**Kick-off: six-axis industrial robot arm for drum lines**

Our integrators want a jointed six-axis robot that caps filled steel drums and can later be given other tools. They sell, install and service it. Deliver the arm on its own stand, with the first capping tool. The control cabinet exists already.

**Work**
- Payload is 50 kg including the tool, with its centre of mass up to 150 mm beyond the flange and 150 mm off its axis.
- Reach is 2,061 mm from the turning axis to the wrist centre.
- It must turn a full half-turn to either side, because drums also arrive behind it.
- Speeds are at least 160°/s on the first three axes, 220°/s on the next two and 300°/s at the flange.
- It must repeat within 0.1 mm.
- The tool picks up tinplate cap seals with a 70.5 mm crown. It presses them straight down over the bung with at least 650 N, through at least 180 mm, while the arm stands still. The next station crimps them.

**Site**
- The stand gets a 750 mm square of floor.
- Floors are hosed and drums splash, so all supply plugs sit at least 400 mm above the floor.
- Arm, stand and tool together weigh no more than 900 kg, for the lifting gear on site.

**Interfaces**
- The tool face is ISO 9409-1-80-6-M8.
- The cabinet's 200 V amplifiers give about 190 V at the motors. It also supplies 24 V.
- The line has air at 6 bar.

**Safety and service**
- When power fails, every axis must hold its load. It must restart without a homing run.
- A technician must be able to change any motor without taking the arm apart.

**Business**
- We plan 1,500 a year.
- Factory cost, without the cabinet, should stay below €25,000.

Processes and suppliers are open.

---

**Loads that size the arm**

The worst static case is the arm stretched out with 50 kg. The load then lies up to 358 mm from the bend axis (√(325² + 150²), with the flange 175 mm out). With estimated link masses, the shoulder (L) must hold about 2,700 N m and the elbow (U) about 1,100 N m. Pressing a cap loads the wrist more than the weight does.

**1. Reach without a balancer**

The lower arm is 870 mm long. The forearm is 1,025 mm long and its axis lies 210 mm above the elbow. With the shoulder 145 mm ahead of the turning axis, reach is 145 + 870 + √(210² + 1,025²) = 2,061 mm.

A balancer would relieve the shoulder. The L motor gives 23.5 N m × 153 × 0.8 = 2,876 N m without one, so I save its cost.

**2. Wrist motors behind the elbow**

Two 7.5 kg motors at the wrist would add 15 × 9.81 × 1.025 = 151 N m at the elbow. The U motor gives only 8.34 × 165 × 0.8 = 1,101 N m. All three wrist motors therefore stand behind the forearm, close to the elbow axis. One turns the forearm, and two drive the wrist through it.

The limits of U and L also decide the material. Lower arm, elbow, forearm and wrist are cast A356, because iron with the same walls would weigh about 2.6 times as much.

**3. Speed and holding torque from 190 V**

A motor limited to 3,000 rpm allows a ratio of 112 at 160°/s. L would then give 23.5 × 112 × 0.8 = 2,106 N m, which is too little. I specify windings that run to 5,000 rpm. At 178°/s L turns at 4,539 rpm, and its back EMF is 4.539 × 35 = 159 V.

| Axis | Needed | Continuous | Peak |
|---|---|---|---|
| S, turn | acceleration | 2,090 N m | 5,000 N m |
| L, shoulder | about 2,700 N m | 2,870 N m | 7,100 N m |
| U, elbow | about 1,100 N m | 1,100 N m | 2,800 N m |
| R, roll; B, bend | 243 N m, pressing | 268 N m each | 670 N m each |
| T, flange | 490 N × 0.15 m = 74 N m | 167 N m | 410 N m |

S swings an estimated 600 kg m² when stretched out. Its peak torque brings it close to 180°/s in about 0.4 s (600 × 3.14 / 5,000).

The bought cycloidal reducers of S, L, U, B and T have their own main bearings. R has two taper roller bearings whose loads act 45 mm apart. An estimated 1,550 N m puts 34 kN on each, against a static rating of 125 kN.

At the shoulder, six M16 and eighteen M10 screws clamp the arm. Their friction carries 0.15 × (6 × 100 kN × 0.088 m + 18 × 40 kN × 0.113 m) = 20 kN m.

**4. A half-turn each way**

Cables outside the base would wind round it, so most rise through a tube on the axis with a 64 mm liner. The tool's supply conduit alone hangs outside, in a slack loop from the floor. With the tube on the axis, the S motor stands 128 mm to the side. A 30 to 98 tooth pair and a 43 to 1 hollow reducer make 140.5 to 1.

A fixed stop takes up some of the circle and leaves less than 360°. I use a dog that swings 16.3° to each side, so the stop block can pass the half-turn both ways. In an overrun the dog bends and is renewed. Its box is ductile iron, since it takes the blow.

The turret is ductile iron too. Its neck sees an estimated 220 MPa with S and L at peak, which is too near grey iron's strength.

**5. Three drives on one forearm axis**

The roll motor turns the forearm. A 25 mm tube drives the bend axis, and a 12 mm shaft inside it drives the flange through mitre and spur gears. No cable enters the wrist.

The last reduction sits at each joint, so gear play shrinks. At the bend mitres, 0.12 mm of play at 27.5 mm radius, divided by 57, is 0.03 mm at a load 358 mm out.

The shaft runs at up to 2,835 rpm. Two needle bearings inside the tube steady it, which lifts the estimated whirling speed to 3,650 rpm.

All three pinions stand 84 mm from the roll axis. The wheels get smaller toward the motors, so the roll and bend pinions pass the wheels behind their own with 0.75 mm to spare. Each motor draws out alone.

**6. Pressing a cap with the arm still**

A 32 mm cylinder gives 483 N at 6 bar. A 40 mm one gives 754 N, with 200 mm of stroke. A linear guide carries the side load. The head stands 322 mm off the flange axis, so the wrist sees 754 × 0.322 = 243 N m.

Suction would need an ejector or a vacuum line. The caps are tinplate, so a 24 V electromagnet holds them. The acetal cup narrows from 74 to 72 mm over 6 mm. The magnet sits 0.3 mm behind its floor, which keeps the pressing force off it.

**7. Dry plugs on a small footprint**

Mounted on the floor, the arm would have its lowest plug flange only 23 mm up. A welded pedestal raises it by 500 mm. Its floor plate is 680 mm square, with anchor rows 590 mm apart. The shoulder's peak torque pulls 7,100 / 0.59 = 12 kN on a row of three anchors.

**8. Cables that twist and bend**

Motor wires, encoder cables, two air hoses and user wires share one sleeve through S. It hangs on the axis and twists over 290 mm. The harness then passes the shoulder in a slack bow and climbs the outside of the arm on brackets. The tool's lines follow the same brackets. L has 16 mm² wires for 42 A, and S has 10 mm² for 32 A.

**Making, at 1,500 a year**

- **Large castings:** sand cast, typically with 1.2° draft and 3 mm of stock on machined faces. Dies for pieces this long would not pay back at this volume. The lower arm is cored to 14 mm walls, with 26 mm under its stop lug.
- **Wrist body:** investment cast, then milled from three sides and tapped for grease plugs from two more.
- **Gears:** turned, cut, case hardened and finished in the bore. Spur flanks are ground and mitres lapped in pairs.
- **Drive tube and shafts:** cut from hardened, ground shafting, with keyseats and clip grooves added.
- **Spindle, cable tube, cartridges, tool flange:** turned from C45. Seal lands are hardened and ground.
- **Brackets and tool frame:** laser cut and bent where needed. The stainless frame is welded.
- **Pedestal:** laser-cut plates and sawn posts. The top is ground and drilled after welding.
- **Bought:** motors with brakes and absolute encoders, reducers, bearings, seals, slide, cylinder and connectors.

**Assembly and service**

1. Weld the pedestal. Bolt on base and connector box.
2. Fit carrier plate, cable tube, S reducer, stop dog and turret, then the S motor.
3. Fit the shoulder reducer and motor, the lower arm, then the elbow with its reducer and motor.
4. Add the roll unit and forearm. Slide in tube and shaft from the front, fit their wheels from the rear, then close the gear cover and add three motors.
5. Build the wrist over the forearm's end.
6. Fit the arm's cable brackets, the harness and the tool, then close the connector plate.
7. Fill the gear rooms with grease. Set S, L, U, R and B with gauge pins in their home holes.

The encoders' backup cell comes out on a small hatch with the power on.

**Check against the brief**

- **Payload:** to be tested. The elbow has no continuous margin in the worst pose and the shoulder only 6%, both on estimated masses. Both sums must be redone with weighed links, and an axis that falls short needs a stronger motor. At rest the brakes take over.
- **Reach:** met, 2,061 mm.
- **Half-turn:** met by the joint, ±180°. The tool's floor conduit bends tighter than usual near the ends, so its life is to be tested. The sleeve on the axis twists 165° over 290 mm, or 570° a metre, which is all its encoder cables bear; they need more free length or a higher rating.
- **Speeds:** met by calculation, with 180, 178, 178, 250, 250 and 360°/s by gearing and voltage: the elbow's motor is fastest, at 4,895 rpm and 166 V of the 190 V. The motors still need a heat run. Top speed and peak torque don't come together.
- **Repeatability:** to be tested.
- **Press:** stroke met, 200 mm. Force missed in motion, where the cylinder is rated at 525 N. Near standstill it gives 754 N before friction, so 650 N on the seated cap is to be tested. The flange reducer's supplier must also confirm that its bearings take the 243 N m of tilt. The head gives an estimated 0.8 mm sideways at full force, more than the cup's 0.75 mm clearance per side, so the tool frame must be stiffened; then picking up and placing caps need a trial. For 650 N in motion a 50 mm cylinder must replace this one: 525 × (50 / 40)² = 820 N. Near standstill it gives 1,178 N and puts 379 N m on the wrist, so roll and bend drives, flange bearings and tool frame must be worked out again for that, and the ram and cylinder mounts for its wider body.
- **Floor space:** met on the floor, 680 mm square. Above it, the plugs reach 492 mm behind the turning axis, 117 mm past a centred 750 mm square, so the buyer must say whether that space is free.
- **Plug height:** met, 523 mm at the lowest flange.
- **Mass:** met by estimate, 550 + 190 + 41 = 781 kg.
- **Tool face:** met, with six M8 threads on an 80 mm circle, a 50 mm recess and an 8 mm dowel hole.
- **Supplies:** 200 V, 24 V and air pressure match. The cabinet must still be checked for L's 42 A continuous and 104 A peak, and for the encoders' 5 V. The line must add a 5/2 valve for the cylinder and 24 V, 2 A for the tool.
- **Splashes:** to be tested. Lip seals and sealant close the gear rooms. The connector plate and its hatch still lack gaskets, and the motors a specified protection class.
- **Power failure:** every motor has a brake, and the encoders keep their positions. Holding is to be tested, and the brakes must be specified for it: at least 2,700 / 153 = 17.6 N m at the shoulder's motor and 1,100 / 165 = 6.7 N m at the elbow's. The ram has no brake, so its cylinder needs a rod lock or pilot-operated check valves.
- **Motor change:** met. Each motor comes out with its own pinion or input gear. Its brake leaves with it, so the arm must be propped first. A forgotten prop could crush the technician, so the motors of shoulder, elbow, roll, bend and flange each bear a glued-on warning plate that says to secure the joint before the screws are loosened. The plate leaves with the old motor, so every spare motor for these joints must bear one too. A plate holds nothing, so each of these joints still needs a mechanical lock, sized for the load that the joint holds.
- **Cost:** not costed, so the €25,000 is unshown until suppliers have quoted. Sand castings, one motor type for three axes, laser-cut brackets and no balancer serve it.

Other weak spots:
- The tool's conduits bend to about 40 mm radius at shoulder and elbow, where 94 mm is usual. That shortens their life, so the brackets must give them wider bows, or a conduit rated for 40 mm must be found.
- The capping tool's wide frame must clear the forearm before the flange turns, so the controller must block the flange until then.
- The shoulder's rubber buffers cushion jogging speed only. An overrun at 178°/s could break the stop lug and drop the load, so dampers for full speed must replace them, with the stop lugs moved to make room; their stroke and the force on the lugs have to be worked out.
- Milling the mitre teeth is slow for six gears a robot, or 9,000 a year, so bevel generating or forging must be priced.

The model that follows still lacks the larger cylinder, the stiffer tool frame, the ram's lock or valves, the joint locks, the shoulder dampers and the gaskets. All six hold up its release: the first two for capping, the others for people's safety.

design.py (build123d, millimetres) builds the pieces and their assembly, and ends with product, the parts list, where each made piece names the folder of its shop programs. Part 1 of 5:

FILE: design.py
"""Six-axis handling robot, 50 kg at 2061 mm, on its pedestal with a drum sealing tool."""

from collections import defaultdict, namedtuple
from functools import cache, wraps
from math import acos, atan2, cos, degrees, hypot, pi, radians, sin, sqrt, tan
from types import SimpleNamespace

from build123d import *


def polar(r, angle, about=(0, 0)):
    return about[0] + r * cos(radians(angle)), about[1] + r * sin(radians(angle))


def ring(r, count, first=0, about=(0, 0)):
    return [polar(r, first + 360 * k / count, about) for k in range(count)]


def groups(r, count, first, offsets):
    return [polar(r, first + 360 * k / count + off) for k in range(count) for off in offsets]


def corners(u, v, about=(0, 0)):
    return [(about[0] + a * u, about[1] + b * v) for a, b in ((1, 1), (-1, 1), (-1, -1), (1, -1))]


# ---------------------------------------------------------------- sizes
# A pattern on a Z face is given in (x, y), on a Y face in (x, z), on an X face in (y, z).

SHOULDER = (145, 540)
ARM_LENGTH, ELBOW_RISE, FOREARM_LENGTH, HAND_LENGTH = 870, 210, 1025, 175
ARM_LEAN, FOREARM_PITCH, TOOL_TURN = -41.5, 31.5, 3
MIDDLE = [(0, 0)]

STOCK, DRAFT, LEAD_IN = 3, 1.2, 0.5
SLIP, WIDE_SLIP = 0.04, 0.12  # play on the diameter of a spigot, and of a large one
LIGHT, SNUG, TIGHT = 0.01, 0.02, 0.03  # interference of a thin bearing ring, of a bearing's seat, and of a hub
PUSH = 0.02  # play of a keyed gear or a bearing ring that goes on by hand
PITCH = {3: 0.5, 4: 0.7, 5: 0.8, 6: 1, 8: 1.25, 10: 1.5, 12: 1.75, 16: 2, 20: 2.5}  # ISO 261
CLEAR = {3: 3.4, 4: 4.5, 5: 5.5, 6: 6.6, 8: 9, 10: 11, 12: 13.5, 16: 17.5, 20: 22}  # ISO 273
HEAD = {3: 5.5, 4: 7, 5: 8.5, 6: 10, 8: 13, 10: 16, 12: 18, 16: 24, 20: 30}  # ISO 4762
SOCKET = {3: 2.5, 4: 3, 5: 4, 6: 5, 8: 6, 10: 8, 12: 10, 16: 14, 20: 17}
KEYS = {4: (4, 2.5, 1.8), 6: (6, 3.5, 2.8), 10: (8, 5, 3.3)}  # DIN 6885: height, depth in shaft, in hub
CLIP_GRIP = 0.2  # a clip springs against its groove's floor
WASHERS = {6: (11, 6.4, 1.6), 8: (15, 8.4, 1.6), 10: (18, 10.5, 1.6), 16: (28, 17, 2.5)}  # ISO 7092
BEARINGS = {"608": (8, 22, 7), "6001": (12, 28, 8), "6805": (25, 37, 7), "6808": (40, 52, 7), "6812": (60, 78, 10), "6818": (90, 115, 13), "6910": (50, 72, 12)}
RACE_LAND, RACE_DEEP = 2, 1.2
TAPER_BORE, TAPER_CUP, TAPER_WIDE = 80, 110, 20  # ISO 355, 32916
SEALS = {"Lip seal": (80, 100, 10), "Roll seal": (90, 110, 8), "Tube seal": (28, 35, 7), "Side seal": (60, 72, 7), "Bend seal": (120, 140, 7)}  # DIN 3760
SEAL_LEADS = {28: (25.5, 3.5), 60: (56, 5.5), 80: (75.5, 6), 120: (114.5, 7.5)}  # DIN 3760: small end and length of a land's 20 degree lead-in
Clip = namedtuple("Clip", "d groove thick wide lug")
CLIPS = {
    "Circlip 12": Clip(12, 11.5, 1, 1.8, 3.3),  # DIN 471
    # flat rings without lugs, which touch one ring only of a thin bearing
    "Snap ring 25": Clip(25, 24, 1.2, 1.75, 0), "Snap ring 40": Clip(40, 38.8, 1.5, 2.3, 0), "Snap ring 50": Clip(50, 48.8, 1.5, 2.3, 0),
    "Snap ring 37": Clip(37, 38.2, 1.5, 2.3, 0), "Snap ring 52": Clip(52, 53.5, 1.5, 2.3, 0),
}

# Pedestal
PEDESTAL_HEIGHT, FLOOR_PLATE, FLOOR_THICK = 500, 680, 20
ANCHORS = corners(295, 295) + ring(295, 4)
TOP_PLATE, TOP_THICK, POST, POST_WALL, POST_CORNER, POST_AT = (560, 600), 24.5, 80, 5, 8, (215, 240)
COLUMN, COLUMN_WALL, WALL_WIDTHS = (470, 520), 10, [2 * at - POST for at in POST_AT]
TOP_SKIM, CABLE_EXIT, CABLE_EXIT_D = 0.5, (0, 80), 40

# Base and connector box, from the mounting face
FOOT, FOOT_THICK, FOOT_RELIEF, DRUM_TOP, DRUM_R = 455, 32, 10, 185, 181
FOOT_BOLTS = corners(200, 160) + corners(115, 200)
FOOT_DOWELS, FOOT_TOOLING, EARTH_SCREW = corners(192, 200), corners(50, 206), (-162, -202)
BOX_FRONT, BOX_REAR, BOX_WIDE, BOX_HIGH, BOX_MID = -222, -380, 278, 210, 113
BOX_BOLTS, BOX_DOWELS = corners(98, 44, (0, 95)), [(107, 95), (-107, 95)]
PANEL_THICK = 4
PANEL_SCREWS = corners(126, 92, (0, BOX_MID)) + [(0, BOX_MID + 93), (0, BOX_MID - 93), (127, BOX_MID), (-127, BOX_MID)]
Inlet = namedtuple("Inlet", "at flange screws body window")
POWER_INLET = Inlet((-81, 80), tuple(corners(21.5, 56.5)), tuple(corners(16, 51.5)), (43, 93), (35, 86))  # heavy-duty bulkhead housing, size 16B
SIGNAL_INLET = Inlet((-12, 80), ((20, 30), (0, 43), (-20, 30), (-20, -30), (0, -43), (20, -30)), ((0, 35), (0, -35)), (32, 59), (26, 54))
USER_INLET, AIR_INLETS = (61, 73), [(-61, 155), (-96, 155)]
BLANK, BLANK_SIZE, BLANK_SCREWS, MEDIA_SCREWS = (69, 130), (62, 46), corners(26, 17), corners(36, 19)
BOARD, BOARD_SIZE, BOARD_POSTS = (54, 172), (112, 44), corners(51, 17)
BATTERY, BATTERY_SCREW, BASE_SADDLE = (0, 2.5), (0, -15), (-260, 70)
EARTH_BAR, EARTH_BAR_SCREWS = (8.5, 37.5), [(-43.5, 0), (43.5, 0)]
EARTH_PITCH, BOX_EARTH = 9, (60, 172)
DOG_PIVOT, DOG_SEAT, DOG_THICK, DOG_REACH, DOG_KNEE, DOG_WIDE = (-345, 0), 221, 20, 175, 75, 52
DOG_LUGS, LUG_ENDS, LUG_CROWN, BOX_BOSS = 50, (-292, -245), 245, (-305, -82)
DOG_BUSH, DOG_BUSH_SUNK, DOG_BUSH_TOP = 30, 8, 25
STOP_PAD, STOP_PAD_AT = (20, 20, 4), (-280, DOG_SEAT + 10)

# Home holes: at an axis's zero one gauge pin enters both links (at R, a gauge with two pins)
S_HOME, L_HOME, U_HOME, R_HOME, B_HOME = (-231, -66), (20, 195), 145, (303, 331), 83

# Axis S
PLATE_TOP, PLATE_SPIGOT, PLATE_SCREWS = 212, 280, ring(168, 12, 15)
S_CARRIER, S_CARRIER_FOOT, S_CARRIER_SCREWS = 230, 208, groups(88, 3, 30, (-22, 0, 22))
S_CASE, S_CASE_TOP = 310, 274
S_CASE_SCREWS = [polar(142, 11.25 * k) for k in (*range(2, 7), *range(17, 29))]
TURRET_FOOT, TURRET_RIM, TURRET_DECK, TURRET_CROWN, TOWER_TOP = 262, 290, 322, 354, 465
TUBE_OUT, TUBE_IN, TUBE_FOOT, TUBE_TOP, LINER_BORE = 80, 70, 203, 356, 64
S_MODULE, S_WHEEL, S_PINION, S_RATIO = 2, 98, 30, 43
S_MOTOR_ANGLE = 120
S_MOTOR = polar(S_MODULE * (S_WHEEL + S_PINION) / 2, S_MOTOR_ANGLE)
# Grease goes in at the carrier plate, rises through the reducer's crankshaft openings, and leaves by the gear room's roof
S_INLET, S_CRANKS, S_PORTS = (0, 196), ring(88, 3, 90), [polar(98, a) for a in (270, 55)]
TOWER_VENT, TOWER_VENT_FACE = (S_MOTOR[0], 424), 198
FORK_PAD, FORK_HOLES = 234, corners(105, 20, (0, 296.5))
PINION_BEARING, PINION_STEP, LARGE_END_WASHER = 326, 84, (42, 13, 12)
PINION_CLIP = "Snap ring 50", "-Z", TOWER_TOP - PINION_BEARING - BEARINGS["6910"][2]
STOP_AT, STOP_SIZE, STOP_NOSE, STOP_SEAT, STOP_FLANGE = 200, (40, 100, 50), 28, TURRET_FOOT + 12, 28
STOP_SCREWS, RIM_HOLES = [(STOP_AT, 34), (STOP_AT, -34)], [polar(210, a) for a in (255, 270, 285, 313, 328)]
TOOLING_HOLES = [RIM_HOLES[1], (60, 203), (-200, 78), RIM_HOLES[4]]
REAR_BRACKET_SCREWS, SIDE_BRACKET_SCREWS = [(-222, -14), (-180, -14)], [(-150, -130), (-150, -158)]

# Axis L; these levels are y
HUB_R, HUB_NEAR, HUB_FAR, L_MOTOR_FACE, L_MOTOR_TURN = 173, -76, 12, 22, 242
WEB_REAR, WEB_POCKET = 40, 110  # x of the shoulder web's rear leg, which stands on the gear room's roof
L_CASE, L_CASE_SEAT, L_CASE_SCREWS, L_CARRIER, L_RATIO = 284, -46, ring(152, 16, 11.25), 245, 153
FRONT_LUG = [(196, 280, 3), (212, 280, 3), (276, 305, 4), (236, 341, 30), (227, 364, 3), (196, 356, 3)]
REAR_LUG = [(-92, 505), (0, 505), (10, 462), (-92, 484)]
REAR_LUG_FAR = -14
BUFFER_AT, REAR_BUFFER_SEAT, FRONT_BUFFER_SEAT = (218, -64), 17, -30
L_INLET, L_INLET_FACE = polar(118, 65), 19
ARM_INNER, ARM_SEAT, ARM_DISH, ARM_RIM, ARM_HUB_R = -103, -126, -165, -214, 158
L_LARGE, L_SMALL, L_PINS = groups(88, 3, 0, (-10, 10)), groups(113, 3, 0, (-32.5, -19.5, -6.5, 6.5, 19.5, 32.5)), ring(103, 3)
RIM_BOSSES = [polar(141, a) for a in (90, 150, 210, 270)]
ARM_OUTSIDE = [(-200, ARM_RIM), (50, ARM_RIM), (105, -246), (324, -246), (440, -273), (755, -273), (850, -188), (1040, -188)]
ARM_INSIDE = [(-200, -109), (270, -109), (468, -171), (640, -171), (730, -152), (1040, -152)]
ARM_WAIST, ARM_WALL, ARM_WINDOWS = 104, 14, [(300, 0), (565, 0)]
LUG_WALL, LUG_WALL_END = 26, 308  # the thicker wall under the stop lug runs out into the crank
ARM_LINING = [(x, ARM_INSIDE[0][1] + ARM_WALL - LUG_WALL) for x in (ARM_INSIDE[0][0], LUG_WALL_END)] + ARM_INSIDE[2:]
ARM_TOOLING = [(x - 16, z) for x, _ in ARM_WINDOWS for z in (-20, 20)]
LOW_PAD, LOW_PAD_SCREWS = -243, [(283, -46), (283, 46)]
HIGH_PAD, HIGH_PAD_SCREWS = -270, [(549, -48), (549, 48)]
LOW_SADDLE, HIGH_SADDLE, LOW_STRAP, HIGH_STRAP = (194, -266), (468, -293), (230, -38), (496, -8)
SADDLE_SPAN, SADDLE_FOOT, BASE_BUNDLE, REAR_BUNDLE, ARM_BUNDLE = 62, 3, 29, 27, 19
THIN, STOUT = 3, 5  # cable brackets: short ones, and those that stand far out
# A strap's loop, and the places of the dress pack's three lines in it, are given across the pack and up from the bracket's face.
PACK, STRAP_WIDE, STRAP_THICK = {"grey": 27, "black": 27, "air": 17}, 9, 1.3
PackStrap = namedtuple("PackStrap", "loop eyes")
ARM_STRAP = PackStrap(((-32, -THIN), (49, -THIN), (49, 30, 10), (40, 49, 12), (-22, 49, 12), (-32, 40, 8)), ((0, 35), (28, 35), (-23, 35)))
TURRET_STRAP = PackStrap(((-60, -STOUT), (14, -STOUT), (14, 56, 12), (-50, 56, 12), (-60, 47, 8)), ((0, 42), (-28, 42), (-51, 42)))
ELBOW_STRAP = PackStrap(((-72.5, -STOUT), (6, -STOUT, 4), (31, 34, 9), (4, 70, 14), (-72.5, 25)), ((0, 21), (-3, 49), (19, 34)))
SIDE_STRAP = PackStrap(((36, -STOUT), (36, 0), (-2, 44, 13), (-30, 26, 13), (-8, -22, 13)), ((0, -2), (-10, 24)))

# Axis U; these levels are y
U_HUB_R, U_ARM_FACE, U_ARM_SEAT, U_ARM_INNER, U_CASE_SEAT = 124, -187, -148, -129, -90
U_LARGE, U_SMALL, U_PINS = groups(67, 3, 60, (-17, 0, 17)) + ring(47, 3, 60), groups(80, 3, 60, (-28, 28)), ring(83, 3, 52)
U_RIM_SEAT, U_RIM_HOLES = -176, [polar(113, a) for a in (-90, -30, 30, 90)]
L_OUTLET, U_INLET, U_OUTLET = polar(60, 60), (0, -78), (74, 0)  # grease
U_CARRIER, U_SPIGOT, U_CASE_SCREWS, U_RATIO = 180, 186, ring(112, 12, 15), 165

# Gear case behind the forearm; these levels are x, and patterns lie about the roll axis
MOTOR_FACE, CASE_REAR, CASE_FLOOR, CASE_FRONT, CASE_SIDE, FIN_TOP = 67, 90, 180, 207, -149, 187
CASE_OUTLINE = [(-147, -84), (-32, -100, 10), (-20, -134, 12), (118, -134), (118, 134), (-40, 134), (-147, 56)]
CASE_ROOM = [(-127, -62), (-10, -76), (20, -112), (96, -112), (96, 112), (-30, 112), (-127, 44)]
COVER_SCREWS = [(-113, 66), (-62, 103), (18, 123), (85, 123), (107, 0), (85, -123), (-13, -97), (-108, -78)]
COVER_DOWELS, CASE_VENTS = [(-88, 85), (107, -88)], ring(69, 4, 45)
FINS, COVER_PAD = (98.5, 198.5), -151
CASE_INLET, CASE_OUTLET = (133, 133), (150, 290)
OUTLET_PAD, OUTLET_SCREWS, OUTLET_FACE, USER_OUTLET = 115, [(152, 175), (152, 245)], 127, (172, ELBOW_RISE)
SIDE_PAD_SCREWS, TOP_BRACKET_SCREWS = corners(18, 50, (155, 213)), [(130, 289), (162, 289)]
WRIST_MODULE, WHEEL_WIDTH = 1.5, 16
STACK_TEETH = {"R": (74, 38), "B": (69, 43), "T": (64, 48)}  # wheel, pinion: each pinion draws out past the wheels behind its own
MOTOR_ANGLES, WHEEL_AT = {"R": 192, "B": 52, "T": -52}, {"R": 144, "B": 120, "T": 98}
WRIST_MOTORS = {axis: polar(WRIST_MODULE * sum(STACK_TEETH[axis]) / 2, a) for axis, a in MOTOR_ANGLES.items()}
PINION_END, BEND_HUB, FLANGE_HUB = {"R": 162, "B": 137, "T": 127}, 140, 95
END_WASHER = (28, CLEAR[6], 5)

# Axis R; levels are x
NOSE_SPIGOT, NOSE_FLANGE, NOSE_STEP, NOSE_FRONT, NOSE_SCREWS = 170, 225, 290, 316, ring(116, 8, 22.5)
R_CASE_SCREWS, R_RATIO, R_BEARING, R_SHAFT, R_KEY = ring(66, 12, 15), 57, 184, 38, 221
R_CASE, R_CASE_SEAT, R_CARRIER_FACE, CUP_SEATS = 118, 246, 259, (281, 287)
SPINDLE_SCREWS, SPINDLE_SEAT, R_PORTS = ring(28, 8), 325, ((130, 216), (82, 281))
FOREARM_REAR, FOREARM_SEAT, FOREARM_SCREWS = 345, 408, groups(69, 4, 45, (-21, -7, 7, 21))
BACK_FACE_R, BACK_FACE_WIDE, BACK_FACE_ARC, BACK_FACE_HIGH = 87.5, 50, 34, 6
FOREARM_PADS, FOREARM_PAD_TOP = (611.5, 811.5), 57
STRAPS, STRAP_EYE, CONDUIT = ((560, 0), (862, -20)), (0, 75), 30
DRIVE_TUBE, DRIVE_SHAFT = 25, 12

# Wrist, about its centre
Mitre = namedtuple("Mitre", "module teeth face bore fit hub front back")
BEND_MITRE, FLANGE_MITRE = Mitre(2.5, 22, 10, DRIVE_TUBE, PUSH, 35, 22.5, 44), Mitre(2, 18, 7, DRIVE_SHAFT, -SNUG, 24, 15, 28)
# Spacers are ground to the measured stack: they put each mitre's apex within 0.02, and preload the forearm's taper rollers
TUBE_SPACER, SHAFT_SPACER, ROLL_SPACER, SPACER_STOCK = (29, DRIVE_TUBE + 0.3, 2.5), (17, DRIVE_SHAFT + 0.3, 2), (92, 80.3, 2), 0.5
TUBE_BEARINGS = -BEND_MITRE.back - TUBE_SPACER[2]  # front face of the pair that locates the drive tube
HEAD_NEAR, HEAD_FAR, HEAD_FRONT, CARTRIDGE = -48, 41, 44, 40
CAP_SCREWS, B_CASE_SCREWS, B_RATIO = ring(24.5, 4, 45), ring(66, 12, 15), 57
CHEEK_IN, CHEEK_OUT, CHEEK_BORE, BEND_R, BEND_FACE, B_CARRIER_FACE = -52, -68, 148, 95, -126, -110
B_CRANKS = ring(29, 3, 90)  # grease from the mitres passes these openings, to the plug in the bend cover
BEND_OUTER, BEND_INNER, BEND_DOWELS = ring(83, 12, 15), ring(45, 18), [polar(83, a) for a in (150, 330)]
SIDE_IN, SIDE_FLOOR, SIDE_RIM, SIDE_FACE, SIDE_GEARS = 44, 58, 86, 99, 70
SIDE_SEAL, SIDE_BEARING, SIDE_WEB = 45.5, 53, 63
SIDE_TEETH, STUD_FOOT = (40, 23, 30), 10
IDLER_AT = WRIST_MODULE * (SIDE_TEETH[0] + SIDE_TEETH[1]) / 2
SECOND_SHAFT = IDLER_AT + WRIST_MODULE * (SIDE_TEETH[1] + SIDE_TEETH[2]) / 2
SIDE_SCREWS = [polar(46.5, a) for a in (100, 153, 207, 260)] + [(52, 43), (52, -43), (108, 37), (108, -37)]
WRIST_FRONT, T_CASE_SCREWS, T_RATIO = 124, groups(65.5, 2, 90, (-45, -15, 15, 45)), 63
SIDE_PORTS, HEAD_PORT, HAND_PORT = [(IDLER_AT, 22), (IDLER_AT, -22)], (FOREARM_LENGTH, 50), (114, 71)  # grease
FLANGE_REAR, FLANGE_SCREWS = 155, ring(31, 12, 15)
TOOL_SCREWS = ring(40, 6)  # ISO 9409-1-80-6-M8

# Tool, from the flange face
ADAPTER, FRAME_THICK, FRAME_REAR, FRAME_FRONT, FRAME_WIDE, FRAME_LOW = 10, 8, -138, 106, 712, -316
ADAPTER_D, RING_SIZE, RING_SCREWS, SPARE_HOLES = 208, (190, 104, 8), ring(82, 12, 15), ring(62.5, 10)
FLANGE_DOWEL, FRAME_DOWEL, FRAME_TIE = (-40, 0), (82, 0), (50, 135)
STIFFENER_HALF, STIFFENER_Z, STIFFENER_DEEP = 111, (-196, -24), 60  # the frame's torsion box
MOUNT_THICK, MOUNT_Y, MOUNT_Z = 8, (-320, -120), (-522, 150)
MOUNT_SCREWS = [(y, z) for y in (-305, -135) for z in (-40, -295)]
SLIDE_Y, SLIDE_Z, SLIDE_FRONT, SLIDE_CAP = -250, (-455, 83), 182, 36
SLIDE_SCREWS = [(SLIDE_Y + y, z) for y in (-25, 25) for z in (5, -335)]
END_BLOCK, END_BLOCK_SCREWS = (25, 100, 30), [(SLIDE_Y + y, 15) for y in (0, 50)]
END_BLOCKS, MOUNT_TIES = (SLIDE_Z[0] - SLIDE_CAP - END_BLOCK[2], SLIDE_Z[1] + SLIDE_CAP), [(-136, -500), (-136, -345)]
RAM_REAR, RAM_FRONT, RAM_Z, STROKE = 196, 216, (-544, -145), 200
RAM_TAIL, RAM_STEP, RAM_SCREWS = 208, -236, corners(20, 25, (SLIDE_Y, -190))  # its thinner tail lies behind the cylinder
CYLINDER_X, CYLINDER_Z, CYLINDER_CAP, CYLINDER_SCREWS = 236, (-232, 73), 33, corners(19, 19)  # ISO 15552, 40 x 200
ROD_SHOULDER, ROD_THREAD, ROD_PLATE_Z, LUG_Z, SIDE_PIN = CYLINDER_Z[0] - 30, 95, (-295, -287), (-348, -328), (40, 0)
ROD_SLEEVE, PIN_SLEEVE = (20, 3.5), (10, 1.5)  # tube and wall
CYLINDER_POST, CYLINDER_POST_CORNER, POST_TOP, YOKE_WIDE, YOKE_STEP, DOME_R, DOME_CENTRE = 55, 4, 103, 68, 207, 96, (222, SLIDE_Y, 72)
GUARD_X, GUARD_Z, GUARD_TIE = (345, 430), (-314, 131), (175, -110)

# Servo motors: flange, pilot, screw circle, screw, flange thickness, shaft, shoulder, shaft end, key, body, overall, kg
Motor = namedtuple("Motor", "side pilot circle screw flange shaft shoulder reach key body length kg")
MOTORS = {
    "S": Motor(180, 114.3, 200, 12, 18, 35, 4, 79, 10, 185, 215, 19.5),
    "L": Motor(180, 114.3, 200, 12, 18, 35, 4, 79, 10, 205, 231, 23.5),
    "U": Motor(130, 110, 145, 8, 12, 22, 18, 58, 6, 162, 198, 9.5),
    "Wrist": Motor(130, 110, 145, 8, 12, 19, 18, 58, 6, 140, 174, 7.5),
}
# Their 200 V windings: kW, N m and A at the rated speed, back EMF between phases in V per 1000 rpm, and the power plug
RATED_RPM, TOP_RPM = 3000, 5000
Winding = namedtuple("Winding", "kw torque amps emf plug")
WINDINGS = {
    "S": Winding(5.8, 18.6, 32, 36, "M40"),
    "L": Winding(7.4, 23.5, 42, 35, "M40"),
    "U": Winding(2.6, 8.34, 15, 34, "M23"),
    "Wrist": Winding(1.7, 5.4, 9.5, 35, "M17"),
}
POWER_SOCKETS = {"M17": 19, "M23": 23, "M40": 36}


# ---------------------------------------------------------------- features
# Each machined feature is cut from the open BuildPart and noted on the piece, for its programs.

PLANES = {"X": Plane.YZ, "Y": Plane.XZ, "Z": Plane.XY}
FEATURES = []


def piece(make):
    @cache
    @wraps(make)
    def made(*sizes):
        FEATURES.clear()
        part = make(*sizes)
        part.features = list(FEATURES)
        return part

    return made


def note(kind, **sizes):
    FEATURES.append(SimpleNamespace(kind=kind, **sizes))


def way(side):
    return Vector(*(int(side[0] + "1") * (side[1] == a) for a in "XYZ"))


def point(side, level, spot):
    u, v = spot
    return Vector({"X": (level, u, v), "Y": (u, level, v), "Z": (u, v, level)}[side[-1]])


def on(side, level, spots=MIDDLE):
    """Places on the face that looks toward side, with z out of that face."""
    return [Plane(point(side, level, s), PLANES[side[1]].x_dir, way(side)).location for s in spots]


def outline(points, radius=0):
    """A face through (u, v) or (u, v, corner radius)."""
    if sum(a[0] * b[1] - a[1] * b[0] for a, b in zip(points, points[1:] + points[:1])) < 0:
        points = points[::-1]
    face = Face(Wire.make_polygon([p[:2] for p in points]))
    for p in points:
        if r := p[2] if len(p) > 2 else radius:
            face = face.fillet_2d(r, [face.vertices().sort_by_distance((*p[:2], 0))[0]])
    return face


def oblong(u0, u1, v0, v1, radius=0):
    return outline([(u0, v0), (u1, v0), (u1, v1), (u0, v1)], radius)


def panel(wide, high, radius=0, about=(0, 0)):
    return outline(corners(wide / 2, high / 2, about), radius)


def disc(d, about=(0, 0)):
    return Pos(*about) * Face(Wire.make_circle(d / 2))


def slab(axis, start, end, sketch, taper=0, mode=Mode.ADD):
    """The sketch, extruded along an axis from one level to another."""
    along = way("+" + axis)
    solid = extrude(sketch, abs(end - start), dir=(0, 0, 1), taper=taper, mode=Mode.PRIVATE).solid()
    if (end - start) * along.dot(PLANES[axis].z_dir) < 0:
        solid = solid.mirror(Plane.XY)
    solid = Pos(along * start) * PLANES[axis].location * solid
    if mode != Mode.PRIVATE:
        add(solid, mode=mode)
    return solid


def window(axis, start, end, sketch):
    slab(axis, start, end, sketch, mode=Mode.SUBTRACT)


def spun(points, radius=0):
    """A solid of revolution about z, from (radius, z)."""
    return Solid.revolve(Plane.XZ * outline(points, radius), 360, Axis.Z)


def cut(places, tool):
    add([at * tool for at in places], mode=Mode.SUBTRACT)


def bit(d, depth, lift=0):
    return [(0, lift), (d / 2, lift), (d / 2, -depth), (0, -depth - 0.3 * d)]


def drilled(side, level, spots, d, depth):
    note("drill", side=side, level=level, spots=spots, d=d, depth=depth)
    cut(on(side, level, spots), spun(bit(d, depth)))


def sunk(side, level, spots, d, height):
    """Counterbores with their floor at level."""
    note("sink", side=side, level=level, spots=spots, d=d, height=height)
    cut(on(side, level, spots), Solid.make_cylinder(d / 2, height))


def bolt_holes(side, level, spots, m, depth, sink=0, washer=False):
    """Clearance holes for screws whose heads, or washers, bear at level."""
    if sink:
        sunk(side, level, spots, WASHERS[m][0] + 0.5 if washer else HEAD[m] + 1.5, sink)
    drilled(side, level, spots, CLEAR[m], depth + 0.5)


def tapped(side, level, spots, m, depth, drill=0, pitch=0):
    pitch = pitch or PITCH[m]
    drill = drill or depth + 2 * pitch
    core = round(m - pitch + 0.01, 1) if pitch != 1.75 else 10.2
    note("tap", side=side, level=level, spots=spots, d=m, depth=depth, pitch=pitch, core=core, drill=drill)
    cut(on(side, level, spots), spun([(0, 0), (m / 2, 0), (m / 2, -depth), (core / 2, -depth), *bit(core, drill)[2:]]))


def tapped_through(side, level, spots, m, thick):
    tapped(side, level, spots, m, thick + 2.5 * PITCH[m])


def grease_port(side, level, spots, passage):
    tapped(side, level, spots, 10, 10, passage, 1)  # DIN 906 M10x1


def reamed(side, level, spots, d, depth, spare=1):
    """spare: how much deeper the drill goes."""
    note("ream", side=side, level=level, spots=spots, d=d, depth=depth, drill=depth + spare)
    floor = [(d / 2 - 0.1, -depth)] * bool(spare) + bit(d - 0.2, depth + spare)[2:]
    cut(on(side, level, spots), spun([(0, 0), (d / 2, 0), (d / 2, -depth), *floor]))


def seat(side, level, spots, d, depth, was=0, fit=True, lead=True):
    """A round recess, opened from a hole of diameter was; a fit has a lead-in."""
    note("seat", side=side, level=level, spots=spots, d=d, depth=depth, was=was, fit=fit, lead=lead)
    mouth = [(d / 2 + LEAD_IN, 0), (d / 2, -LEAD_IN)] if fit and lead else [(d / 2, 0)]
    cut(on(side, level, spots), spun([(0, 0), *mouth, (d / 2, -depth), (0, -depth)]))


def spigot(side, level, d, height, across):
    """A pilot with a lead-in, left standing on a face that is milled round it."""
    note("spigot", side=side, level=level, spots=MIDDLE, d=d, height=height, across=across)
    cut(on(side, level), spun([(d / 2, 0), (across / 2, 0), (across / 2, height), (d / 2 - LEAD_IN, height), (d / 2, height - LEAD_IN)]))


def faced(side, level, spots, wide, high, stock=STOCK + 1, corner=0):
    """A machined face; it has a corner radius where walls stand round it."""
    note("face", side=side, level=level, spots=spots, wide=wide, high=high, stock=stock, corner=corner)
    cut(on(side, level, spots), Solid.extrude(panel(wide, high, corner), (0, 0, stock)))


def turned(outer, inner=(), fits=()):
    """A turned body along z from steps (d, from, to), or cones (d, from, to, d at the far end), with broken edges."""
    def run(steps):
        return [p for s in steps for p in ((s[0] / 2, s[1]), (s[3 if len(s) > 3 else 0] / 2, s[2]))]

    loop = run(outer) + run(inner or [(0, outer[0][1], outer[-1][2])])[::-1]
    loop = [Vector(p) for p, q in zip(loop, loop[1:] + loop[:1]) if p != q]
    profile = []
    for a, b, c in zip(loop[-1:] + loop, loop, loop[1:] + loop[:1]):
        into, out = (b - a).normalized(), (c - b).normalized()
        square = into.cross(out).Z > 0.95 and b.X > 0 and min((b - a).length, (c - b).length) > 2.4 * LEAD_IN
        profile += [b - into * LEAD_IN, b + out * LEAD_IN] if square else [b]
    profile = [(round(p.X, 4), round(p.Y, 4)) for p in profile]
    note("turn", profile=profile, outer=outer, inner=inner, fits=fits)
    revolve(Plane.XZ * outline(profile), Axis.Z)


def grooved(name, side, level, spots=MIDDLE):
    """The groove for a clip that holds a face at level, which looks toward side."""
    clip = CLIPS[name]
    wide, mouth = clip.thick + 0.1, clip.d / 2 + (0.2 if clip.d > clip.groove else -0.2)
    note("groove", side=side, level=level, spots=spots, d=clip.groove, was=clip.d, wide=wide)
    cut(on(side, level, spots), spun([(clip.groove / 2, 0), (mouth, 0), (mouth, wide), (clip.groove / 2, wide)]))


def keyway(bore, width, start, end):
    to = bore / 2 + KEYS[width][2]
    note("keyway", w=width, to=to, start=start, end=end)
    window("Z", start, end, oblong(0, to, -width / 2, width / 2))


def key_shape(width, length):
    with BuildSketch() as sketch:
        SlotOverall(length, width, rotation=90)
    return sketch.sketch


def keyseat(shaft, width, length, middle):
    """DIN 6885, with the tight width P9."""
    note("keyseat", side="+X", level=shaft / 2, spots=[(0, middle)], w=width - SNUG, length=length, depth=KEYS[width][1])
    window("X", shaft / 2 - KEYS[width][1], shaft, Pos(0, middle) * key_shape(width - SNUG, length))


def fitted_key(shaft, width, length, middle):
    """The key that a bought shaft comes with."""
    floor = shaft / 2 - KEYS[width][1]
    slab("X", floor, floor + KEYS[width][0], Pos(0, middle) * key_shape(width, length))


def tip(module, count):
    return module * (count + 2)


def spur_teeth(module, count, start, end, backlash=0.04):
    """Gaps as a 20 degree hob leaves them, the first on +x."""
    note("teeth", module=module, count=count, start=start, end=end, backlash=backlash)
    r, slope, nose = module * count / 2, tan(radians(20)), 0.3 * module
    root, top, half = r - 1.25 * module, r + module + 0.1, pi * module / 4 + backlash / 2
    flat = half - 1.25 * module * slope - nose * tan(radians(35))
    hob = [(root + nose - nose * cos(radians(a)), flat + nose * sin(radians(a))) for a in range(0, 71, 2)]
    hob += [(a, half + (a - r) * slope) for a in (root + nose + k * module / 100 for k in range(200))]

    def flank(at):
        cuts = [(a, q, s * sqrt(max(at * at - a * a, 0))) for a, q in hob if a <= at + 1e-9 for s in (1, -1)]
        return polar(at, degrees(max(atan2(s, a) - (s - q) / r for a, q, s in cuts)))

    upper = [flank(root + (top - root) * f) for f in (0, 0.03, 0.1, 0.2, 0.35, 0.55, 0.78, 1)]
    lower = [(x, -y) for x, y in upper]
    with BuildSketch() as gap:
        with BuildLine():
            Spline(upper)
            Spline(lower)
            Line(upper[0], lower[0])
            Polyline(upper[-1], (top + 1, 0), lower[-1])
        make_face()
    cut([Rot(0, 0, 360 * k / count) * Pos(0, 0, start) for k in range(count)], Solid.extrude(gap.face(), (0, 0, end - start)))


def mitre_gap(gear, backlash=0.06):
    """One flank of a mitre gear's gap on its back cone, from root to tip, as (x, y, z) from the apex."""
    m, r = gear.module, gear.module * gear.teeth / 2
    back = r * sqrt(2)
    base = back * cos(radians(20))
    involute = lambda at: tan(a := acos(min(base / at, 1))) - a
    points = []
    for height in (-1.25, -0.7, -0.35, 0, 0.35, 0.7, 1.1):
        at = back + height * m
        half = at * ((pi * m / 4 + backlash / 2) / back + involute(at) - involute(back))
        radius = at / sqrt(2)
        points.append(Vector(*polar(radius, degrees(half / radius)), r - height * m / sqrt(2)))
    return points


def plate(axis, start, end, sketch):
    """A flat piece of sheet between two levels."""
    note("sheet", axis=axis, start=min(start, end), thick=abs(end - start), path=None)
    slab(axis, start, end, sketch)


def folded(axis, start, end, path, thick=3):
    """A strip that is bent about lines along axis; path is its middle line."""
    radius = thick if thick < STOUT else 1.5 * thick
    note("sheet", axis=axis, start=start, thick=thick, path=path, radius=radius)
    path = [Vector(p) for p in path]
    ways = [(b - a).normalized() for a, b in zip(path, path[1:])]
    faces = {1: [], -1: []}
    for p, a, b in zip(path, ways[:1] + ways, ways + ways[-1:]):
        for side, face in faces.items():
            q = p + Vector(0, 0, side).cross(a + b) * (thick / 2 / (1 + a.dot(b)))
            face.append((q.X, q.Y, 0 if a is b else radius if a.cross(b).Z * side > 0 else radius + thick))
    slab(axis, start, end, outline(faces[1] + faces[-1][::-1]))


def pierced(axis, start, end, spots, d):
    for spot in spots:
        window(axis, start, end, disc(d, spot))


def motor_holes(size, about=(0, 0), turn=0):
    return ring(MOTORS[size].circle / 2, 4, 45 + turn, about)


def raised(spots, by=ELBOW_RISE):
    return [(u, v + by, *radius) for u, v, *radius in spots]


def shifted(spots, about):
    return [(u + about[0], v + about[1]) for u, v in spots]


def softened(solid, axis, radius, ends=(-1,)):
    """The solid with the edges of its end faces rounded."""
    faces = solid.faces().sort_by(axis)
    return solid.solid().fillet(radius, [edge for end in ends for edge in faces[end].edges()])


def block(axis, start, end, sketch, radius=0, taper=0, both=False):
    """A cast block: the sketch extruded with draft, and its far edge (or both) rounded."""
    solid = slab(axis, start, end, sketch, taper, Mode.PRIVATE)
    along = Axis((0, 0, 0), way(("+" if end > start else "-") + axis))
    return softened(solid, along, radius, (0, -1) if both else (-1,)) if radius else solid


# ---------------------------------------------------------------- castings
# Each has a skin (its outside, with machining stock) and a room (what the core leaves free).


@cache
def base_skin():
    h = FOOT / 2
    quarter = [(h - 10, 100, 30), (h, 125, 30), (h, 195, 25), (200, h, 25), (95, h, 30), (70, h - 10, 30)]
    half = quarter + [(-x, y, r) for x, y, r in quarter[::-1]]
    pad = [(h - 1, 130, 8), (h - 1, 194, 25), (199, h - 1, 25), (92, h - 1, 8), (92, 160, 8), (140, 130, 8)]
    with BuildPart() as skin:
        add(block("Z", FOOT_RELIEF, FOOT_THICK + 1, outline(half + [(-x, -y, r) for x, y, r in half]), 4, 2))
        for a, b in corners(1, 1):
            add(block("Z", FOOT_RELIEF, -STOCK, outline([(a * x, b * y, r) for x, y, r in pad]), taper=3))
        add(spun([(0, 20), (204, 20), (204, FOOT_THICK - 1), (191, FOOT_THICK + 4, 8), (DRUM_R, DRUM_TOP + STOCK), (0, DRUM_TOP + STOCK)]))
        for angle in (50, 130, 230, 310):
            ribs = [Pos(0, 0, z) * oblong(150, r, -w, w, w - 1) for z, r, w in ((25, 232, 12), (172, 208, 8))]
            add(Rot(0, 0, angle) * softened(Solid.make_loft([s.outer_wire() for s in ribs], True), Axis.Z, 5))
        add(block("Z", FOOT_RELIEF, 170, oblong(BOX_FRONT - 5.5, -60, -132, 132, 12), 8, DRAFT))
    return skin.part


@cache
def base_room():
    with BuildPart() as room:
        add(spun([(0, -40), (162, -40), (166, FOOT_RELIEF), (158, 152, 14), (135, 154, 6), (132, 225), (0, 225)]))
        add(block("Z", 38, 146, oblong(BOX_FRONT - 50, 0, -82, 82, 16), 12, DRAFT, True))
    return room.part


@piece
def make_base():
    with BuildPart() as base:
        add(base_skin())
        add(base_room(), mode=Mode.SUBTRACT)
        faced("-Z", 0, corners(160, 179), 140, 102)
        faced("+Z", DRUM_TOP, MIDDLE, 370, 370)
        faced("-X", BOX_FRONT, [(0, 86)], 420, 176, 8)
        seat("+Z", DRUM_TOP, MIDDLE, PLATE_SPIGOT, 6, 264)
        tapped("+Z", DRUM_TOP, PLATE_SCREWS, 12, 22)
        sunk("+Z", FOOT_THICK, FOOT_BOLTS, 40, 4)
        drilled("+Z", FOOT_THICK, FOOT_BOLTS, CLEAR[20], FOOT_THICK + 1)
        drilled("+Z", FOOT_THICK + 1, FOOT_TOOLING, 8, FOOT_THICK + 6)
        reamed("-Z", 0, FOOT_DOWELS, 12, FOOT_THICK + 3)
        sunk("+Z", FOOT_THICK, [EARTH_SCREW], 18, 4)
        tapped("+Z", FOOT_THICK, [EARTH_SCREW], 6, 15)
        tapped("-X", BOX_FRONT, BOX_BOLTS, 16, 30)
        reamed("-X", BOX_FRONT, BOX_DOWELS, 20, 27)
    return base.part


@cache
def box_skin():
    front = BOX_FRONT + STOCK
    with BuildPart() as skin:
        add(block("X", front, BOX_REAR - STOCK, panel(BOX_WIDE + 2, BOX_HIGH + 2, 12, (0, BOX_MID)), taper=DRAFT))
        add(block("X", front, -368, oblong(-27, 27, 205, DOG_SEAT + 6, 6), taper=DRAFT))
        for side in (1, -1):
            add(block("X", front, LUG_ENDS[0], panel(65, 42, 6, (side * 79, LUG_CROWN - 19)), 2, DRAFT))
            add(block("X", front, -375, panel(32, 20, 6, (side * 116, DOG_SEAT - 7)), 2, DRAFT))  # the edge ribs run on to the parting face
        x, y = BOX_BOSS
        add(block("X", -280, x - 30, panel(42, 18, 3, (y, DOG_SEAT - 6)), taper=DRAFT) & block("Z", 200, 230, oblong(x - 21, -250, y - 22, y + 22, 21)))
    return skin.part


@cache
def box_room():
    with BuildPart() as room:
        add(block("X", BOX_REAR - 40, BOX_FRONT - 15, panel(BOX_WIDE - 38, BOX_HIGH - 38, 14, (0, BOX_MID)), 6))
        add(block("X", BOX_FRONT - 30, BOX_FRONT + STOCK, panel(160, 108, 14, (0, 92))))
        add(block("Z", 205, 194, disc(36, DOG_PIVOT), 2), mode=Mode.SUBTRACT)
    return room.part


@piece
def make_connector_box():
    with BuildPart() as box:
        add(box_skin())
        add(box_room(), mode=Mode.SUBTRACT)
        faced("+X", BOX_FRONT, [(0, 126)], 284, 244)
        faced("-X", BOX_REAR, [(0, BOX_MID)], 280, 212)
        faced("-X", BOX_FRONT - 14, [(0, 55), (0, 135)], 224, 40, 3, 10)
        bolt_holes("-X", BOX_FRONT - 14, BOX_BOLTS, 16, 14)
        tapped("-X", BOX_REAR, PANEL_SCREWS, 6, 14)
        faced("-X", BOX_FRONT - 14, [BOX_EARTH], 64, 28, 3, 10)
        tapped("-X", BOX_FRONT - 14, [BOX_EARTH], 6, 9)
        # the dog's seat between the lugs, room for it to bend, and the stop block's way
        faced("+Z", DOG_SEAT, [(-295, 0)], 190, 2 * DOG_LUGS, 28, 10)
        faced("+Z", DOG_SEAT, [(-238, 0)], 60, 170, 28, 10)
        faced("+Z", DOG_SEAT, [(LUG_ENDS[1] + 18, 0)], 36, 300, 28, 10)
        seat("+Z", DOG_SEAT, [DOG_PIVOT], DOG_BUSH, DOG_BUSH_SUNK)
        tapped_through("+Z", DOG_SEAT - DOG_BUSH_SUNK, [DOG_PIVOT], 16, 19)
        tapped("+Z", DOG_SEAT + 3, [BOX_BOSS], 10, 13)  # for the shipping bracket
        reamed("+Z", DOG_SEAT, [S_HOME], 8, 14)
        reamed("+X", BOX_FRONT, BOX_DOWELS, 20, 18)
    return box.part

@cache
def turret_skin():
    x, z = SHOULDER
    rim = [(228, -82, 14), (228, 104, 14), (135, 205, 60), (0, 232, 200), (-135, 205, 60), (-225, 110, 80), (-250, 10, 30),
           (-250, -50, 30), (-186, -180, 30), (-125, -208, 60), (0, -232, 200), (135, -205, 60), (200, -122, 30), (200, -86, 8)]
    web = [(WEB_REAR, 280), (216, 280), (216, 356, 50), (282, 450), (20, 470), (WEB_REAR, 400, 60)]
    blend = [(-10, 335), (50, 335), (HUB_FAR - 10, TURRET_CROWN + 4, 16), (HUB_FAR - 10, 372), (-10, 372)]
    with BuildPart() as skin:
        add(block("Z", TURRET_FOOT - STOCK, TURRET_RIM, outline(rim), 5, 2))
        add(spun([(0, 280), (198, 280), (198, TURRET_RIM - 1), (188, TURRET_RIM + 3, 6), (186, TURRET_DECK + 2, 5), (130, TURRET_DECK + 2, 5),
                  (126, 340, 10), (70, 341, 5), (67, TURRET_CROWN), (0, TURRET_CROWN)]))
        for pad in (oblong(-242, -160, -36, 20, 10), oblong(-172, -120, -176, -105, 10)):
            add(block("Z", 280, TURRET_DECK + STOCK, pad, taper=2))
        for u, v in corners(105, 210):
            add(block("Z", TURRET_FOOT - STOCK, 330, panel(42, 2 * (FORK_PAD + 4 - 210), 4, (u, v)), taper=DRAFT))
        # shoulder: drum, web, front rib, stop lugs and the lug for the home pin
        add(block("Y", HUB_NEAR - STOCK, HUB_FAR, disc(2 * HUB_R, SHOULDER), 9))
        add(block("Y", HUB_FAR - 5, L_MOTOR_FACE + STOCK, Pos(x, z) * Rot(0, 0, L_MOTOR_TURN) * panel(182, 182, 28)))
        add(block("Y", HUB_NEAR + 2, HUB_FAR - 10, outline(web)))
        add(block("X", WEB_REAR, WEB_POCKET, outline(blend)))  # the leg runs out into crown and roof
        add(block("Y", HUB_NEAR - 4, -36, outline(FRONT_LUG), 2, both=True))
        rib = block("Y", -20, 102, outline([(226, 280), (224, 362, 60), (300, 455, 120), (314, 545), (296, 545), (283, 462, 102), (204, 368, 78), (204, 280)]))
        add(rib & block("X", 150, 340, outline([(-30, 270), (100, 270), (98, 440, 30), (6, 540), (-30, 540)])))
        add(block("Y", HUB_NEAR + 2, REAR_LUG_FAR, outline(REAR_LUG, 5)))
        add(block("Y", -30, -8, oblong(x - 6, x + 79, 680, 750, 8), 3, both=True))
        add(block("Y", HUB_FAR - 10, L_MOTOR_FACE - 1, oblong(x - 8, x + 8, z + 100, z + HUB_R - 6, 4), 3))
        add(block("Y", HUB_FAR - 5, L_INLET_FACE, disc(34, *shifted([L_INLET], SHOULDER)), 3))
        add(block("Z", 280, 316, disc(38, STOP_SCREWS[0]), 4, 2))
        # tower for the turning motor
        add(Pos(*S_MOTOR) * spun([(0, 280), (48, 280), (46, 415, 20), (72, 442), (0, 442)]))
        add(block("Z", 440, TOWER_TOP + STOCK, panel(180, 180, 24, S_MOTOR)))
        for angle in (90, 135, 180):
            add(Pos(*S_MOTOR) * Rot(0, 0, angle) * block("Z", 280, 445, oblong(20, 84, -7, 7, 5)))
        add(block("Y", S_MOTOR[1] + 40, TOWER_VENT_FACE, disc(26, TOWER_VENT), 3))
    return skin.part


@cache
def turret_rooms():
    gears = spun([(0, 230), (150, 230), (151, S_CASE_TOP - STOCK), (120, S_CASE_TOP - STOCK), (118, 296, 5), (112, 300, 5), (110, 324, 6), (40, 324), (39, 385), (0, 385)])
    reducer = spun([(0, -60), (50, -60), (50, 2), (128, 2, 8), (130, 49), (160, 49), (160, 110), (0, 110)])
    pocket = block("Y", 60, -48, oblong(WEB_POCKET, 200, 343, 374, 12), 6)
    tower = spun([(0, 292), (37.5, 292, 5), (37.5, 321), (33.5, 325), (33.5, PINION_BEARING + 14), (37.5, PINION_BEARING + 18), (37.5, TOWER_TOP + 35), (0, TOWER_TOP + 35)])
    return gears + Pos(*S_MOTOR) * tower, on("-Y", 0, [SHOULDER])[0] * reducer, pocket


@piece
def make_turret():
    with BuildPart() as turret:
        add(turret_skin())
        add(turret_rooms(), mode=Mode.SUBTRACT)
        drilled("-Z", TURRET_FOOT - STOCK, TOOLING_HOLES, 8, TURRET_RIM - TURRET_FOOT + STOCK + 1)
        faced("-Z", TURRET_FOOT, [(-11, 0)], 484, 480)
        seat("-Z", TURRET_FOOT, MIDDLE, S_CASE, S_CASE_TOP - TURRET_FOOT, 236)
        seat("-Z", 324, MIDDLE, 115 + WIDE_SLIP, 14, 78)
        back = STOP_AT - STOP_SIZE[0] / 2
        faced("-Z", STOP_SEAT, [(back + 31, 0)], 62, STOP_SIZE[1], STOP_SEAT - TURRET_FOOT, 10)
        sunk("-Z", STOP_SEAT, [(back + 4, side * (STOP_SIZE[1] / 2 - 4)) for side in (1, -1)], 18, STOP_SEAT - TURRET_FOOT)
        tapped("-Z", STOP_SEAT, STOP_SCREWS, 16, 25)
        reamed("-Z", TURRET_FOOT, [S_HOME], 8, TURRET_RIM - TURRET_FOOT + 2)
        seat("-Z", 338, MIDDLE, 100, 11, 78)
        seat("-Z", 349, MIDDLE, 86, 9, 78, False)
        faced("+Z", TOWER_TOP, [S_MOTOR], 182, 182, corner=24)
        seat("+Z", TOWER_TOP, [S_MOTOR], MOTORS["S"].pilot, 5, 70)
        seat("+Z", PINION_BEARING + 18, [S_MOTOR], BEARINGS["6910"][1] + PUSH, 23, 67, lead=False)  # the cast cone above it leads in
        tapped_through("+Z", TOWER_TOP, motor_holes("S", S_MOTOR), 12, 25)
        bolt_holes("+Z", TURRET_DECK, S_CASE_SCREWS, 12, TURRET_DECK - S_CASE_TOP, 6)
        faced("+Z", TURRET_DECK, [(-205, -8), (-150, -140)], 96, 80, corner=10)
        tapped("+Z", TURRET_DECK, REAR_BRACKET_SCREWS + SIDE_BRACKET_SCREWS, 8, 16)
        drilled("+Z", TURRET_RIM, RIM_HOLES, 13, TURRET_RIM - TURRET_FOOT + 1)
        sunk("+Z", 338, S_PORTS, 18, 6)
        grease_port("+Z", 338, S_PORTS, 18)
        for side in ("-Y", "+Y"):
            level = way(side).Y * FORK_PAD
            faced(side, level, [(-105, 296), (105, 296)], 46, 76, 5)
            tapped(side, level, FORK_HOLES, 12, 20)
        seat("-Y", HUB_NEAR - STOCK, [SHOULDER], 2 * HUB_R + 1, STOCK, 318, False)
        seat("-Y", HUB_NEAR, [SHOULDER], 328, L_CASE_SEAT - HUB_NEAR, 256, False)
        seat("-Y", L_CASE_SEAT, [SHOULDER], L_CASE, 16, 256)
        tapped("-Y", L_CASE_SEAT, shifted(L_CASE_SCREWS, SHOULDER), 12, 24)
        drilled("+Y", HUB_FAR, [polar(152, a, SHOULDER) for a in (0, 22.5, 45, 67.5, 112.5, 135, 157.5)], 8, 12)
        drilled("-Y", -30, [(208, 716)], 8, 23)
        reamed("-Y", -30, shifted([L_HOME], SHOULDER), 8, 23)
        seat("+Y", L_MOTOR_FACE + STOCK, [SHOULDER], 238, STOCK, 98, False)
        seat("+Y", L_MOTOR_FACE, [SHOULDER], MOTORS["L"].pilot, 5, 98)
        tapped_through("+Y", L_MOTOR_FACE, motor_holes("L", SHOULDER, L_MOTOR_TURN), 12, 24)
        grease_port("+Y", L_INLET_FACE, shifted([L_INLET], SHOULDER), 25)
        grease_port("+Y", TOWER_VENT_FACE, [TOWER_VENT], 51)
    return turret.part


def arm_body(inset, edge):
    """The lower arm's side outline, cut to its cranked front outline, with draft from the middle plane."""
    low, high, waist, lean = ARM_HUB_R - inset, U_HUB_R - inset, ARM_WAIST - inset, tan(radians(DRAFT))
    a, b = polar(low, 77), polar(high, 96, (ARM_LENGTH, 0))
    with BuildSketch() as side:
        if inset:
            add(outline([(105, -124), (255, -waist, 300), (795, -waist), (795, waist), (255, waist, 300), (105, 124)], 25))
        else:
            with BuildLine():
                flank = FilletPolyline(a, (a[0] + (a[1] - waist) / tan(radians(13)), waist), (b[0] - (b[1] - waist) / tan(radians(6)), waist), b, radius=400)
                mirror(flank, Plane.XZ)
                ThreePointArc(a, (-low, 0), (a[0], -a[1]))
                ThreePointArc(b, (ARM_LENGTH + high, 0), (b[0], -b[1]))
            make_face()
    halves = []
    for up, keep in ((1, Keep.TOP), (-1, Keep.BOTTOM)):
        body = Solid.extrude(Plane.XZ * side.face(), (0, -400, 0))
        for line, out in ((ARM_OUTSIDE, -1), (ARM_LINING if inset else ARM_INSIDE, 1)):
            line = [(x, y - out * inset, 0 if x in (-200, 1040) else 60) for x, y in line]
            beyond = outline(line + [(1040, -200 + 300 * out), (-200, -200 + 300 * out)])
            body -= Solid.extrude(Pos(0, 200 * up * out * lean, -200) * beyond, (0, -400 * up * out * lean, 400))
        body = body.solid()
        broad = [e for f in body.faces() if abs(f.normal_at().Y) > 0.3 for e in f.edges()]
        halves.append(body.fillet(edge, [e for e in broad if broad.count(e) == 1]).split(Plane.XY, keep))
    return halves[0] + halves[1]


def crowned(d, root, level, about, edge=2):
    """A round cast boss along y, whose stock is roofed for draft."""
    out = 1 if level > root else -1
    rim, ridge = level + out * edge, level + out * (edge + (d / 2 + 1) * tan(radians(DRAFT)))
    roof = outline([(root, -d / 2 - 1), (rim, -d / 2 - 1), (ridge, 0), (rim, d / 2 + 1), (root, d / 2 + 1)])
    return block("Y", root, ridge + out, disc(d, about)) & block("X", about[0] - d, about[0] + d, roof)


def lug(sketch, half, radius=3):
    """A cast lug with draft to both sides of the middle plane."""
    upper = block("Z", 0, half, sketch, radius, DRAFT)
    return upper + upper.mirror(Plane.XY)


@cache
def arm_skin():
    body = arm_body(0, 14)
    with BuildPart() as skin:
        add(body)
        add(crowned(284, -130, ARM_INNER, (0, 0)))
        add(crowned(2 * U_HUB_R - 6, -168, U_ARM_INNER, (ARM_LENGTH, 0)))
        for level in (REAR_BUFFER_SEAT, FRONT_BUFFER_SEAT):  # the stop lug, which also takes the home pin
            add(block("Z", 0, level, oblong(186, 250, -130, -48, 8), 3, DRAFT))
        add(lug(oblong(690, ARM_LENGTH - U_HOME + 13, -170, -151, 4), 17))
        for x0, x1, y0, y1, z in ((184, 245, -190, -150, 130), (667, 712, -205, -175, 119), (724, 768, -195, -160, -128)):
            add(block("Z", z * 0.74, z, oblong(x0, x1, y0, y1, 6), 3, 3))
    return skin.part


@cache
def arm_rooms():
    body = arm_body(ARM_WALL, 8)
    with BuildPart() as hollow:
        add(body)
        window("Y", -300, -100, disc(2 * ARM_HUB_R - 4))
        window("Y", -300, -100, disc(2 * U_HUB_R - 4, (ARM_LENGTH, 0)))
        window("Y", -178, -100, oblong(ARM_LENGTH - U_HOME - 12, ARM_LENGTH, -110, 110))  # a thicker wall round the home hole
        for spot in ARM_WINDOWS:
            add(block("Y", -205, -60, disc(72, spot)))
    with BuildPart() as dish:
        add(on("-Y", ARM_DISH - 2)[0] * spun([(0, 0), (136, 0, 10), (144, 110), (0, 110)]))
        for spot in RIM_BOSSES:
            add(block("Y", ARM_DISH, ARM_RIM + 3, disc(26, spot), 3), mode=Mode.SUBTRACT)
    scoop = on("-Y", U_ARM_FACE - 2, [(ARM_LENGTH, 0)])[0] * spun([(0, 0), (94, 0, 8), (112, 110), (0, 110)])
    seats = [block("Y", level + 55, level + STOCK, disc(d - 2 * STOCK, hub), 3) + block("Y", level + 10, level - 6, disc(18, *shifted([outlet], hub)), 2)  # a well at each grease outlet
             for level, d, hub, outlet in ((ARM_SEAT, L_CARRIER, (0, 0), L_OUTLET), (U_ARM_SEAT, U_CARRIER, (ARM_LENGTH, 0), U_OUTLET))]
    return hollow.part, dish.part, scoop, *seats


@piece
def make_lower_arm():
    top = (ARM_LENGTH, 0)
    with BuildPart() as arm:
        add(arm_skin())
        add(arm_rooms(), mode=Mode.SUBTRACT)
        # Each hub is centred by its seat and clocked by one dowel; the screws' friction carries 20 kN m (L) and 6 kN m (U).
        for hub, boss, face, d, floor, pins in (((0, 0), 290, ARM_INNER, L_CARRIER, ARM_SEAT, L_PINS), (top, 248, U_ARM_INNER, U_CARRIER, U_ARM_SEAT, U_PINS)):
            seat("+Y", face + 6, [hub], boss, 6, d - 8, False)
            seat("+Y", face, [hub], d, face - floor, d - 14)
            seat("+Y", floor + STOCK, [hub], d - 20, STOCK, fit=False)
            reamed("+Y", floor, shifted(pins[:1], hub), 8, 46)
        bolt_holes("-Y", ARM_DISH + 15, L_LARGE, 16, 24, 19, washer=True)
        bolt_holes("-Y", ARM_DISH + 10, L_SMALL, 10, 29, 14, washer=True)
        drilled("-Y", ARM_DISH - 3, L_PINS[1:], 8, 48)
        bolt_holes("-Y", U_ARM_FACE + 12, shifted(U_LARGE, top), 10, 27, 16, washer=True)
        bolt_holes("-Y", U_ARM_FACE + 11, shifted(U_SMALL, top), 8, 28, 16, washer=True)
        drilled("-Y", U_ARM_FACE - 3, shifted(U_PINS[1:], top), 8, 48)
        reamed("+Y", -48, [(L_HOME[1], -L_HOME[0])], 8, 14, 0)
        reamed("+Y", -151, [(ARM_LENGTH - U_HOME, 0)], 8, 16, 0)
        for level, spot in ((ARM_DISH, L_OUTLET), (U_ARM_FACE + 4, *shifted([U_OUTLET], top))):
            drilled("-Y", level - 7, [spot], 8, 46)  # holds the hub down while its seat is cut
            sunk("-Y", level, [spot], 24, 8)
            grease_port("-Y", level, [spot], 56)
        sunk("-Y", ARM_RIM + 5, RIM_BOSSES, 16, 6)
        tapped("-Y", ARM_RIM + 5, RIM_BOSSES, 6, 12)
        sunk("-Y", U_RIM_SEAT, shifted(U_RIM_HOLES, top), 24, 18)
        tapped("-Y", U_RIM_SEAT, shifted(U_RIM_HOLES, top), 6, 12)
        for level, screws in ((LOW_PAD, LOW_PAD_SCREWS), (HIGH_PAD, HIGH_PAD_SCREWS)):
            faced("-Y", level, [(screws[0][0], 0)], 50, 230, corner=10)
            tapped_through("-Y", level, screws, 6, 12)
        for level, spots in ((LOW_PAD, ARM_TOOLING[:2]), (HIGH_PAD, ARM_TOOLING[2:])):
            drilled("-Y", level - STOCK, spots, 8, ARM_WALL + 1)
        tapped("+Z", REAR_BUFFER_SEAT, [BUFFER_AT], 8, 16)
        tapped("-Z", FRONT_BUFFER_SEAT, [BUFFER_AT], 8, 16)
    return arm.part


@cache
def elbow_skin():
    z = ELBOW_RISE
    with BuildPart() as skin:
        add(block("X", CASE_REAR - STOCK, 192, outline(raised(CASE_OUTLINE), 20), 8, DRAFT))
        add(block("X", 186, CASE_FRONT + STOCK, disc(262, (0, z))))
        for x in FINS:
            add(block("X", x - 8.5, x + 8.5, outline([(-138, z + 50), (-138, z + FIN_TOP + 2), (84, z + FIN_TOP + 2), (100, z + 70)] if x < 150 else
                                                    [(-95, z + 70), (-68, z + FIN_TOP + 2), (68, z + FIN_TOP + 2), (95, z + 70)], 10)))
        add(block("Y", -90, CASE_SIDE - STOCK, oblong(118, 185, 150, 302, 8)))
        add(block("Y", -90, CASE_SIDE - STOCK, disc(30, CASE_INLET)))
        # hub, motor pad, web and gusset
        add(block("Y", U_CASE_SEAT - STOCK, -42, disc(2 * U_HUB_R + 2), 8))
        add(block("Y", -50, STOCK, panel(138, 138, 22)))
        add(block("Y", -86, -48, outline([(60, -100), (125, -50, 60), (190, 100), (190, 125), (95, 125), (95, 70), (60, 70)], 5), 4, both=True))
        add(block("Y", -60, 80, outline([(20, -112, 4), (105, -82, 60), (186, 90, 6), (92, 90, 6), (84, -62, 30), (14, -94, 4)]), 3))
        add(block("Y", -62, -36, oblong(-18, 18, -160, -105, 6), 3, both=True))
    return skin.part


@cache
def elbow_rooms():
    with BuildPart() as gears:
        add(block("X", CASE_REAR - 40, CASE_FLOOR, outline(raised(CASE_ROOM), 16), 6))
        add(block("X", 170, CASE_FRONT + 30, disc(40, (0, ELBOW_RISE))))
        add(block("X", CASE_INLET[0] - 13, CASE_INLET[0] + 13, oblong(-90, -60, CASE_INLET[1] - 7, CASE_INLET[1] + 20, 5)))  # sump that the inlet opens into
    reducer = on("-Y", 0)[0] * spun([(0, -30), (42, -30), (44, 54, 6), (86, 54, 6), (88, 125), (0, 125)])
    pocket = block("Y", 110, -50, outline([(101, -45), (152, 62), (105, 62)], 9), 5)
    return gears.part, reducer, pocket
